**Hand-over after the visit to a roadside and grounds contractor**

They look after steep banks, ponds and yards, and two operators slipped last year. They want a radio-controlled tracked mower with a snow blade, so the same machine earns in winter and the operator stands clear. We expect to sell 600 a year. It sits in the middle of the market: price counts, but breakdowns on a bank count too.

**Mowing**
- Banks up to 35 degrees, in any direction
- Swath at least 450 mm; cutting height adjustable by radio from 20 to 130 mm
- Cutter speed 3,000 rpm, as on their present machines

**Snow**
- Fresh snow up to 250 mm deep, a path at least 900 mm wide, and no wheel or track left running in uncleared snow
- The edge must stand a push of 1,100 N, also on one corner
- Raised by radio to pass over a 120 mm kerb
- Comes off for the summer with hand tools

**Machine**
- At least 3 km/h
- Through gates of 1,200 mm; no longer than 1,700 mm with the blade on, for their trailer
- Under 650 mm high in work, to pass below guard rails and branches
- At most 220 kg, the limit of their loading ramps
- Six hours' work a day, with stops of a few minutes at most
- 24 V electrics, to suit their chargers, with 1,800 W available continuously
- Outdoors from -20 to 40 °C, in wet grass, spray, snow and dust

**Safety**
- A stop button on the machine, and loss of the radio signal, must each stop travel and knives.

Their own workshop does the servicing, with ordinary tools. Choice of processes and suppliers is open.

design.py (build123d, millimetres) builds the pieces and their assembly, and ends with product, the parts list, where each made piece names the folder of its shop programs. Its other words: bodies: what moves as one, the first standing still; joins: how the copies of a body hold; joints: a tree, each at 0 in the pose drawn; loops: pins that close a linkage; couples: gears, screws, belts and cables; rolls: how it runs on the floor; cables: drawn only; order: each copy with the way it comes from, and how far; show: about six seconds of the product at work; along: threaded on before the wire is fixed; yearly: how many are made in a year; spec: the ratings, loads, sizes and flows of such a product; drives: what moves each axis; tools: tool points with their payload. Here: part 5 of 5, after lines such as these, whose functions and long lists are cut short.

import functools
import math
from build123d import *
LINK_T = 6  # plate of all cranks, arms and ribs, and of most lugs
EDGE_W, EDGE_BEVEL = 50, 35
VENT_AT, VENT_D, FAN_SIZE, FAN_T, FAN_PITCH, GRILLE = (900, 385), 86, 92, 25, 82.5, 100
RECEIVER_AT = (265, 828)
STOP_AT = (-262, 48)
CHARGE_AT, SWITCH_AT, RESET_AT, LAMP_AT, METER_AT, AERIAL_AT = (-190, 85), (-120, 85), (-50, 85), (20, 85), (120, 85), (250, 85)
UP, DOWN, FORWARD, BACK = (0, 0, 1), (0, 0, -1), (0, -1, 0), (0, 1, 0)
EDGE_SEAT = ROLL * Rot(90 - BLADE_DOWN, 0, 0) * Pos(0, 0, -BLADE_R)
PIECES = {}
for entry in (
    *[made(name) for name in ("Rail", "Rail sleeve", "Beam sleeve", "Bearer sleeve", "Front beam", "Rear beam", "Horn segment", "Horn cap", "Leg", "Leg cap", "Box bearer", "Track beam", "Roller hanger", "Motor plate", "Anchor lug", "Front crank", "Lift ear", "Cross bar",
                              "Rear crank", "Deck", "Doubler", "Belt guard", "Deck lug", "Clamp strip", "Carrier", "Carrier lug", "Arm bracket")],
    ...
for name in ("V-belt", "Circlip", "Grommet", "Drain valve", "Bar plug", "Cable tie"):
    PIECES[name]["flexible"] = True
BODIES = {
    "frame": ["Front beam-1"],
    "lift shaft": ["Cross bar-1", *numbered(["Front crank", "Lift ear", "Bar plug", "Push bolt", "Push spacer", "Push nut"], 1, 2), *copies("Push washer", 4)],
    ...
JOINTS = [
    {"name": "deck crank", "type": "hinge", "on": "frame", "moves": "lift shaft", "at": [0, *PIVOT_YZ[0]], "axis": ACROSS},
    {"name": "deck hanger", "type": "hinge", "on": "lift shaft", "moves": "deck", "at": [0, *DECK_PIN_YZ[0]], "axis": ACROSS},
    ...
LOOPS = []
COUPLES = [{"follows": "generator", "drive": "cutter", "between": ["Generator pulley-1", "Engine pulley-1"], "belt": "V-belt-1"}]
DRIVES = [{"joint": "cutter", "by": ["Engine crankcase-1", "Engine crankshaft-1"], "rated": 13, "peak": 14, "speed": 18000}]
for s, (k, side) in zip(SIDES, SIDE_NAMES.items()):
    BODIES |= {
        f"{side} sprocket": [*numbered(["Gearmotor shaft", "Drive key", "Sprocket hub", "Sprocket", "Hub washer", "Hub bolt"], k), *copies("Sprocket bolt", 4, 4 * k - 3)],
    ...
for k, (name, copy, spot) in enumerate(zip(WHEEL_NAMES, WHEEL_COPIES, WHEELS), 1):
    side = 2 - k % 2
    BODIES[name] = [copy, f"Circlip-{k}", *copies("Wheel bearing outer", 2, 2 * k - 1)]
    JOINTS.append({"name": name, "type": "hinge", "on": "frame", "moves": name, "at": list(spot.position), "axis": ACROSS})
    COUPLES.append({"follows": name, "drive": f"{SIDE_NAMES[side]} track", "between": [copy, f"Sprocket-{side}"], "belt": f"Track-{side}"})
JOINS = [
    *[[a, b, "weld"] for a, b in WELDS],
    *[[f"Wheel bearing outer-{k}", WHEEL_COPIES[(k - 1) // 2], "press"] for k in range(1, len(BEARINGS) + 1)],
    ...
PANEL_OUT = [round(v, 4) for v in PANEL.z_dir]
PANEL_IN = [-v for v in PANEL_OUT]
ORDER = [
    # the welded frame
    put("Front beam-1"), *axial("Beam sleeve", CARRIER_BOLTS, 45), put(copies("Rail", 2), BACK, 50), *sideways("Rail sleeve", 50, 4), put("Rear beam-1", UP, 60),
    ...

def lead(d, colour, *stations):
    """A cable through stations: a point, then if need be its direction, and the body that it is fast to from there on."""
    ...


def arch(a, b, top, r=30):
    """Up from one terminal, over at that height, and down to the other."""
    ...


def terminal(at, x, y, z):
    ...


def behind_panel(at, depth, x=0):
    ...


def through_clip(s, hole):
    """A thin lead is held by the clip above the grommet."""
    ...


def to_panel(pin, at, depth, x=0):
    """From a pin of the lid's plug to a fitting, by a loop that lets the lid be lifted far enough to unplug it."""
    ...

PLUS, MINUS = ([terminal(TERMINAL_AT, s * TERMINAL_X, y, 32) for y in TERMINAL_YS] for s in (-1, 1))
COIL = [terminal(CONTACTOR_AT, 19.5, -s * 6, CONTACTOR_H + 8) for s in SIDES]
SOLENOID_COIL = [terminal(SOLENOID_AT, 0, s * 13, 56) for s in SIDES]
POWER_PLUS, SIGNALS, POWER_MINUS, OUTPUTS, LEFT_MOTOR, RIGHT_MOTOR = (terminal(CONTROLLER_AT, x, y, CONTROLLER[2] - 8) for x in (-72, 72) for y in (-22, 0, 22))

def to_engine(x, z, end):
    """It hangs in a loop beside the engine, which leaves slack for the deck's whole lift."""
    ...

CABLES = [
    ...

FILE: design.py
    lead(3, "red", (behind_panel(SWITCH_AT, 30, -4), PANEL_IN), ((-140, 912, 410),), ((-225, 878, 412),), (behind_panel(STOP_AT, 60, 7.5), PANEL_OUT), (behind_panel(STOP_AT, 47, 7.5), PANEL_OUT)),
    *[lead(3, colour, *to_panel(pin, STOP_AT, 47, x)) for pin, (colour, x) in enumerate((("red", 2.5), ("blue", -2.5), ("blue", -7.5)))],
    *[lead(3, colour, *to_panel(3 + 2 * k + j, at, depth, 4 - 8 * j))
      for k, (at, depth, colours) in enumerate(((CHARGE_AT, 24, "red black"), (SWITCH_AT, 30, "red red"), (RESET_AT, 30, "grey black"), (LAMP_AT, 26, "grey black"), (METER_AT, 16, "grey black")))
      for j, colour in enumerate(colours.split())],
    lead(3, "blue", *arch(COIL[0], OUTPUTS, 362, 15)),
    lead(4, "blue", (OUTPUTS, UP), ((*OUTPUTS[:2], 385), UP), ((218, 876, 436),), *through_clip(1, "signal"), *to_engine(4, -2, (93, 422, 316))),
    *[lead(3, colour, *arch(start, end, 366, 15)) for colour, start, end in zip(("blue", "black"), (OUTPUTS, MINUS[5]), SOLENOID_COIL)],
    lead(3, "grey", (OUTPUTS, UP), ((*OUTPUTS[:2], 350), UP), ((245, 940, 376),), ((298, 962, 364),), ((324, 966, 360),), ((336, VENT_AT[0] + FAN_SIZE / 2, 360), FORWARD)),
    lead(3, "black", (terminal(RECEIVER_AT, 16, 0, 15), UP), (terminal(RECEIVER_AT, 16, 0, 45), UP), ((302, 850, 375),), ((296, 895, 380),), ((240, 905, 385),), (behind_panel(AERIAL_AT, 34), PANEL_OUT), (behind_panel(AERIAL_AT, 16), PANEL_OUT)),
]

BLADE_TIP = [round(v) for v in (EDGE_SEAT * Pos(0, -EDGE_W, LINK_T)).position]
product = {
    "name": "Radio-controlled tracked mower with snow blade",
    "yearly": 600,
    "pieces": PIECES,
    "bodies": BODIES,
    "joins": JOINS,
    "joints": JOINTS,
    "loops": LOOPS,
    "couples": COUPLES,
    "drives": DRIVES,
    "tools": [{"on": "Blade edge-1", "at": BLADE_TIP, "payload_kg": 5}],  # snow that clings to the blade
    "rolls": {"along": list(FORWARD), "wheels": [["left track", "Sprocket-1"], ["right track", "Sprocket-2"]]},  # it rolls on its tracks, which the sprockets drive
    "cables": CABLES,
    "order": ORDER,
    "show": [{"move": {"left deck lift": 40, "left blade lift": 5, "cutter": 360}, "seconds": 1.2},
             {"move": {"roll": 600, "cutter": 1440}, "seconds": 1.8},
             {"move": {"left blade lift": -32, "left deck lift": -15, "cutter": 2160}, "seconds": 1.4},
             {"move": {"roll": 1100, "cutter": 4320}, "seconds": 1.6, "steady": True}],
    "spec": {"grams": 180000,
             "volts": 24, "watts": 1800, "use": "vehicle, outdoor", "celsius": [-20, 40], "rpm": 3000,
             "loads": [{"on": "Blade edge-1", "newtons": 1100, "way": list(BACK), "at": BLADE_TIP}]},
}
